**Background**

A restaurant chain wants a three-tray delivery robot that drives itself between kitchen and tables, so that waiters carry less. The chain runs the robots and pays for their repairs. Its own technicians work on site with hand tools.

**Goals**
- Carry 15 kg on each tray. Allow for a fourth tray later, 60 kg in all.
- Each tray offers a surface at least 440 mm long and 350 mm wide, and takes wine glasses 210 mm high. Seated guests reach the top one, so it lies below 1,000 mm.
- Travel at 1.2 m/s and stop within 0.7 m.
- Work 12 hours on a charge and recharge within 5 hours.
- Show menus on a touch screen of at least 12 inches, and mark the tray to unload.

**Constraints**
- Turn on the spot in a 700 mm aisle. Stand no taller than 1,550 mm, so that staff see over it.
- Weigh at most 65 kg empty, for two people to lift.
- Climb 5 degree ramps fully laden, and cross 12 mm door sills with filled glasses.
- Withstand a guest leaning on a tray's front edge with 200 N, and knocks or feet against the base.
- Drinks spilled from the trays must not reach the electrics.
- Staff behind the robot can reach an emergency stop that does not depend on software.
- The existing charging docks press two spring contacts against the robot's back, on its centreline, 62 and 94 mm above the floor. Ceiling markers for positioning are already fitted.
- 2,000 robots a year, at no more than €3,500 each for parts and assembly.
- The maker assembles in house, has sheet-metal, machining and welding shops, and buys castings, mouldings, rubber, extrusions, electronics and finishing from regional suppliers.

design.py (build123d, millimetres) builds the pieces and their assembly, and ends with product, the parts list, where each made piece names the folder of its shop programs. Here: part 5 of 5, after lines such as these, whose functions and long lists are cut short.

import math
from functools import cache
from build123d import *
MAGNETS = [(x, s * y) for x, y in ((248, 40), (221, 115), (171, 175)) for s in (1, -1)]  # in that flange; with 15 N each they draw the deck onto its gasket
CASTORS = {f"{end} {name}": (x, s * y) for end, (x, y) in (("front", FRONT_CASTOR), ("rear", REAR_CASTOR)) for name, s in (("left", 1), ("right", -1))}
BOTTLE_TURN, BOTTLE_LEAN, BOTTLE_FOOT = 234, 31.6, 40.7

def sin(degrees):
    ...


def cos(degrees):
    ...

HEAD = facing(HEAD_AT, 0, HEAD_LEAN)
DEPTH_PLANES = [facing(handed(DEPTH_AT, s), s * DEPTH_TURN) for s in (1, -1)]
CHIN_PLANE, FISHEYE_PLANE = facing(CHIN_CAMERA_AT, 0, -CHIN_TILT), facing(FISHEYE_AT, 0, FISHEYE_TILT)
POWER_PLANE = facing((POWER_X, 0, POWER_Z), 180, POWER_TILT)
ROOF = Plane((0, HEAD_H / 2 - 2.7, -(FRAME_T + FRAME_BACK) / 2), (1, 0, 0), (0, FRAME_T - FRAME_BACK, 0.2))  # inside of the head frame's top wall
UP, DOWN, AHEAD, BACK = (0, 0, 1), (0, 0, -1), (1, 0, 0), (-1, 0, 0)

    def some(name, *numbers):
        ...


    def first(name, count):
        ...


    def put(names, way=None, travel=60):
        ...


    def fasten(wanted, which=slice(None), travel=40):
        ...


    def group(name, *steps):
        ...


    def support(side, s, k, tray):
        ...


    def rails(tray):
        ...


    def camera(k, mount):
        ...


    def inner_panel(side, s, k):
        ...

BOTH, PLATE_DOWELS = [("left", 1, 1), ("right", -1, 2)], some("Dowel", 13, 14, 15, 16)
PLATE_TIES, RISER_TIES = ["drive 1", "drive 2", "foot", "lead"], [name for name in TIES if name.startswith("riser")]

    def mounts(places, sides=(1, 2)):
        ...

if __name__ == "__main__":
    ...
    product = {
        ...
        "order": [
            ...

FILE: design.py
            put(first("Board standoff", 14) + first("Deck standoff", 9) + mounts(PLATE_TIES), UP), put(mounts(RISER_TIES), AHEAD), put("Brake resistor-1", UP), *fasten("resistor"),
            *camera(1, "Camera mount-1"), *camera(2, "Camera mount-2"), *camera(3, "Chin mount-1"), *fasten("mounts"), put("Lidar-1", DOWN), *fasten("lidar"),
            group("band", put("Band-1"), put("Visor-1", UP), put(first("Deck magnet", len(MAGNETS)), UP), *[put(f"Depth pane-{k}", plane.z_dir) for k, plane in enumerate(DEPTH_PLANES, 1)], put("Dock receiver-1", AHEAD),
                  put("Antenna-1", DOWN, 20)),
            put("@band", UP, 900), *fasten("band"), *fasten("visor"),
            group("chin", put("Chin-1"), put("Chin pane-1", CHIN_PLANE.z_dir)), {"put": ["@chin"], "path": [[0, 0, -54], [250, 0, 0]]}, *fasten("chin"),
            put("Battery-1", UP, 260), group("lid", put("Battery lid-1"), put("Battery pad-2", DOWN), put("Computer-1", UP), *fasten("computer")), put("@lid", UP), *fasten("lid"),
            put(["Base board-1", "Drive board-1", "Drive board-2"], UP), *fasten("boards"),
            group("skirt", put("Skirt-1"), put(["Rear lens left-1", "Rear lens right-1"], BACK),
                  *[step for side, s, _ in BOTH for step in (put(f"Front lens {side}-1", (0, s, 0)), put(f"Front light {side}-1", (0, -s, 0)), put(f"Rear light {side}-1", (1, -s, 0)))]),
            put("@skirt", BACK, 400), *fasten("skirt"),
            group("front", put("Front cover-1"), put("Bumper switch-1", AHEAD), put(["Bumper-1", "Fisheye pane-1"], AHEAD), put("Fisheye camera-1", -FISHEYE_PLANE.z_dir)),
            put("@front", AHEAD, 280), *fasten("front cover"),
            group("crossbar", put("Crossbar-1"), put(some("Board standoff", 15, 16, 17, 18) + mounts(["top"]), UP), put("Shoulder board-1", UP), *fasten("shoulder board"),
                  put("Head bracket-1", UP), *fasten("head bracket"), *[put([f"Speaker {part}-{k}" for part in ("frame", "magnet", "cone", "terminals")], HEAD.z_dir) for k in (1, 2)], *fasten("speakers"),
                  put(["Shell stay-1", "Shell stay-2", "Button bracket-1"], UP), *fasten("stays"),
                  group("button", put("Power button-1"), put("Button collar-1", -POWER_PLANE.z_dir)), put("@button", POWER_PLANE.z_dir), put("Power button nut-1", -POWER_PLANE.z_dir)),
            put("@crossbar", UP), *fasten("crossbar"),
            *[step for side in BOTH for step in inner_panel(*side)], *fasten("panels"),
            *[put(f"Pillar shell {side}-1", (0, s, 0), 280) for side, s, _ in BOTH], *fasten("pillars"), *fasten("shell tops"), *fasten("seam"),
            put("Joint cover-1", AHEAD), *fasten("joint cover"),
            group("shoulder", put("Shoulder-1"), put(first("Insert", 4), DOWN), put(first("Shoulder standoff", 4), DOWN), put(["Shoulder lens left-1", "Shoulder lens right-1"], AHEAD),
                  put(["Shoulder light left-1", "Shoulder light right-1"], BACK, 20)),
            put("@shoulder", UP, 260),
            group("head", put("Head frame-1"), put(["Microphone array-1", "Face camera-1"], -HEAD.z_dir), put("Glass tape-1", HEAD.z_dir), put(["Cover glass-1", "Screen-1"], HEAD.z_dir),
                  put("Head shell-1", -HEAD.z_dir), put(first("Head insert", 4), -HEAD.z_dir), *fasten("head frame")),
            put("@head", HEAD.z_dir), *fasten("head"),
            put("Neck bracket-1", BACK), *fasten("neck bracket"), put("Ceiling camera-1", UP),
            group("neck", put("Neck-1"), put(["Stop switch-1", "Stop button-1"], BACK), put("Stop nut-1", AHEAD, 150), put("Stop contacts-1", AHEAD, 150), put("Ceiling pane-1", UP)), put("@neck", BACK, 170), *fasten("neck"),
            {"put": ["Liner-1"], "path": [[0, 0, -80], [400, 0, 0]]}, *fasten("liner"),
            put("Rear window-1", BACK, 200), *fasten("window"),
            *[put(some("Blanking tape", k, k + 2), (0, -s, 0)) for _, s, k in BOTH], *[step for side in BOTH for tray in (1, 2, 3) for step in support(*side, tray)], *fasten("supports"),
            group("deck", put("Deck-1"), put(["Deck gasket-1", *first("Magnet keeper", len(MAGNETS))], DOWN), *[put(f"Deck seal-{k}", (0, s, 0)) for _, s, k in BOTH]),
            {"put": ["@deck"], "path": [[25, 0, 0], [0, 0, 8], [520, 0, 0]]}, *fasten("deck"),
            *[step for k in (1, 2, 3) for step in (group(f"tray {k}", put(f"Tray-{k}"), put(rails(k)[:2], DOWN), put(rails(k)[2], DOWN)), put(f"@tray {k}", AHEAD, 520))],
            *fasten("trays"), {"put": first("Mat", 3), "path": [[0, 0, 25], [520, 0, 0]]},
            put("Memory stick-1", HEAD.from_local_coords(ROOF.z_dir) - HEAD.origin), put(["Ice bucket-1", "Wine glass-1", "Wine glass-2"], UP), put("Bottle-1", (sin(BOTTLE_LEAN) * cos(BOTTLE_TURN) / 2, sin(BOTTLE_LEAN) * sin(BOTTLE_TURN) / 2, 1), 220),
        ],
        "show": [
            {"light": True, "seconds": 0.5},
            {"move": {"roll": 1000}, "seconds": 2.5},
            {"move": {f"{name} swivel": 180 for name in CASTORS}, "seconds": 1},
            {"move": {"roll": 0}, "seconds": 2.5},
        ],
    }
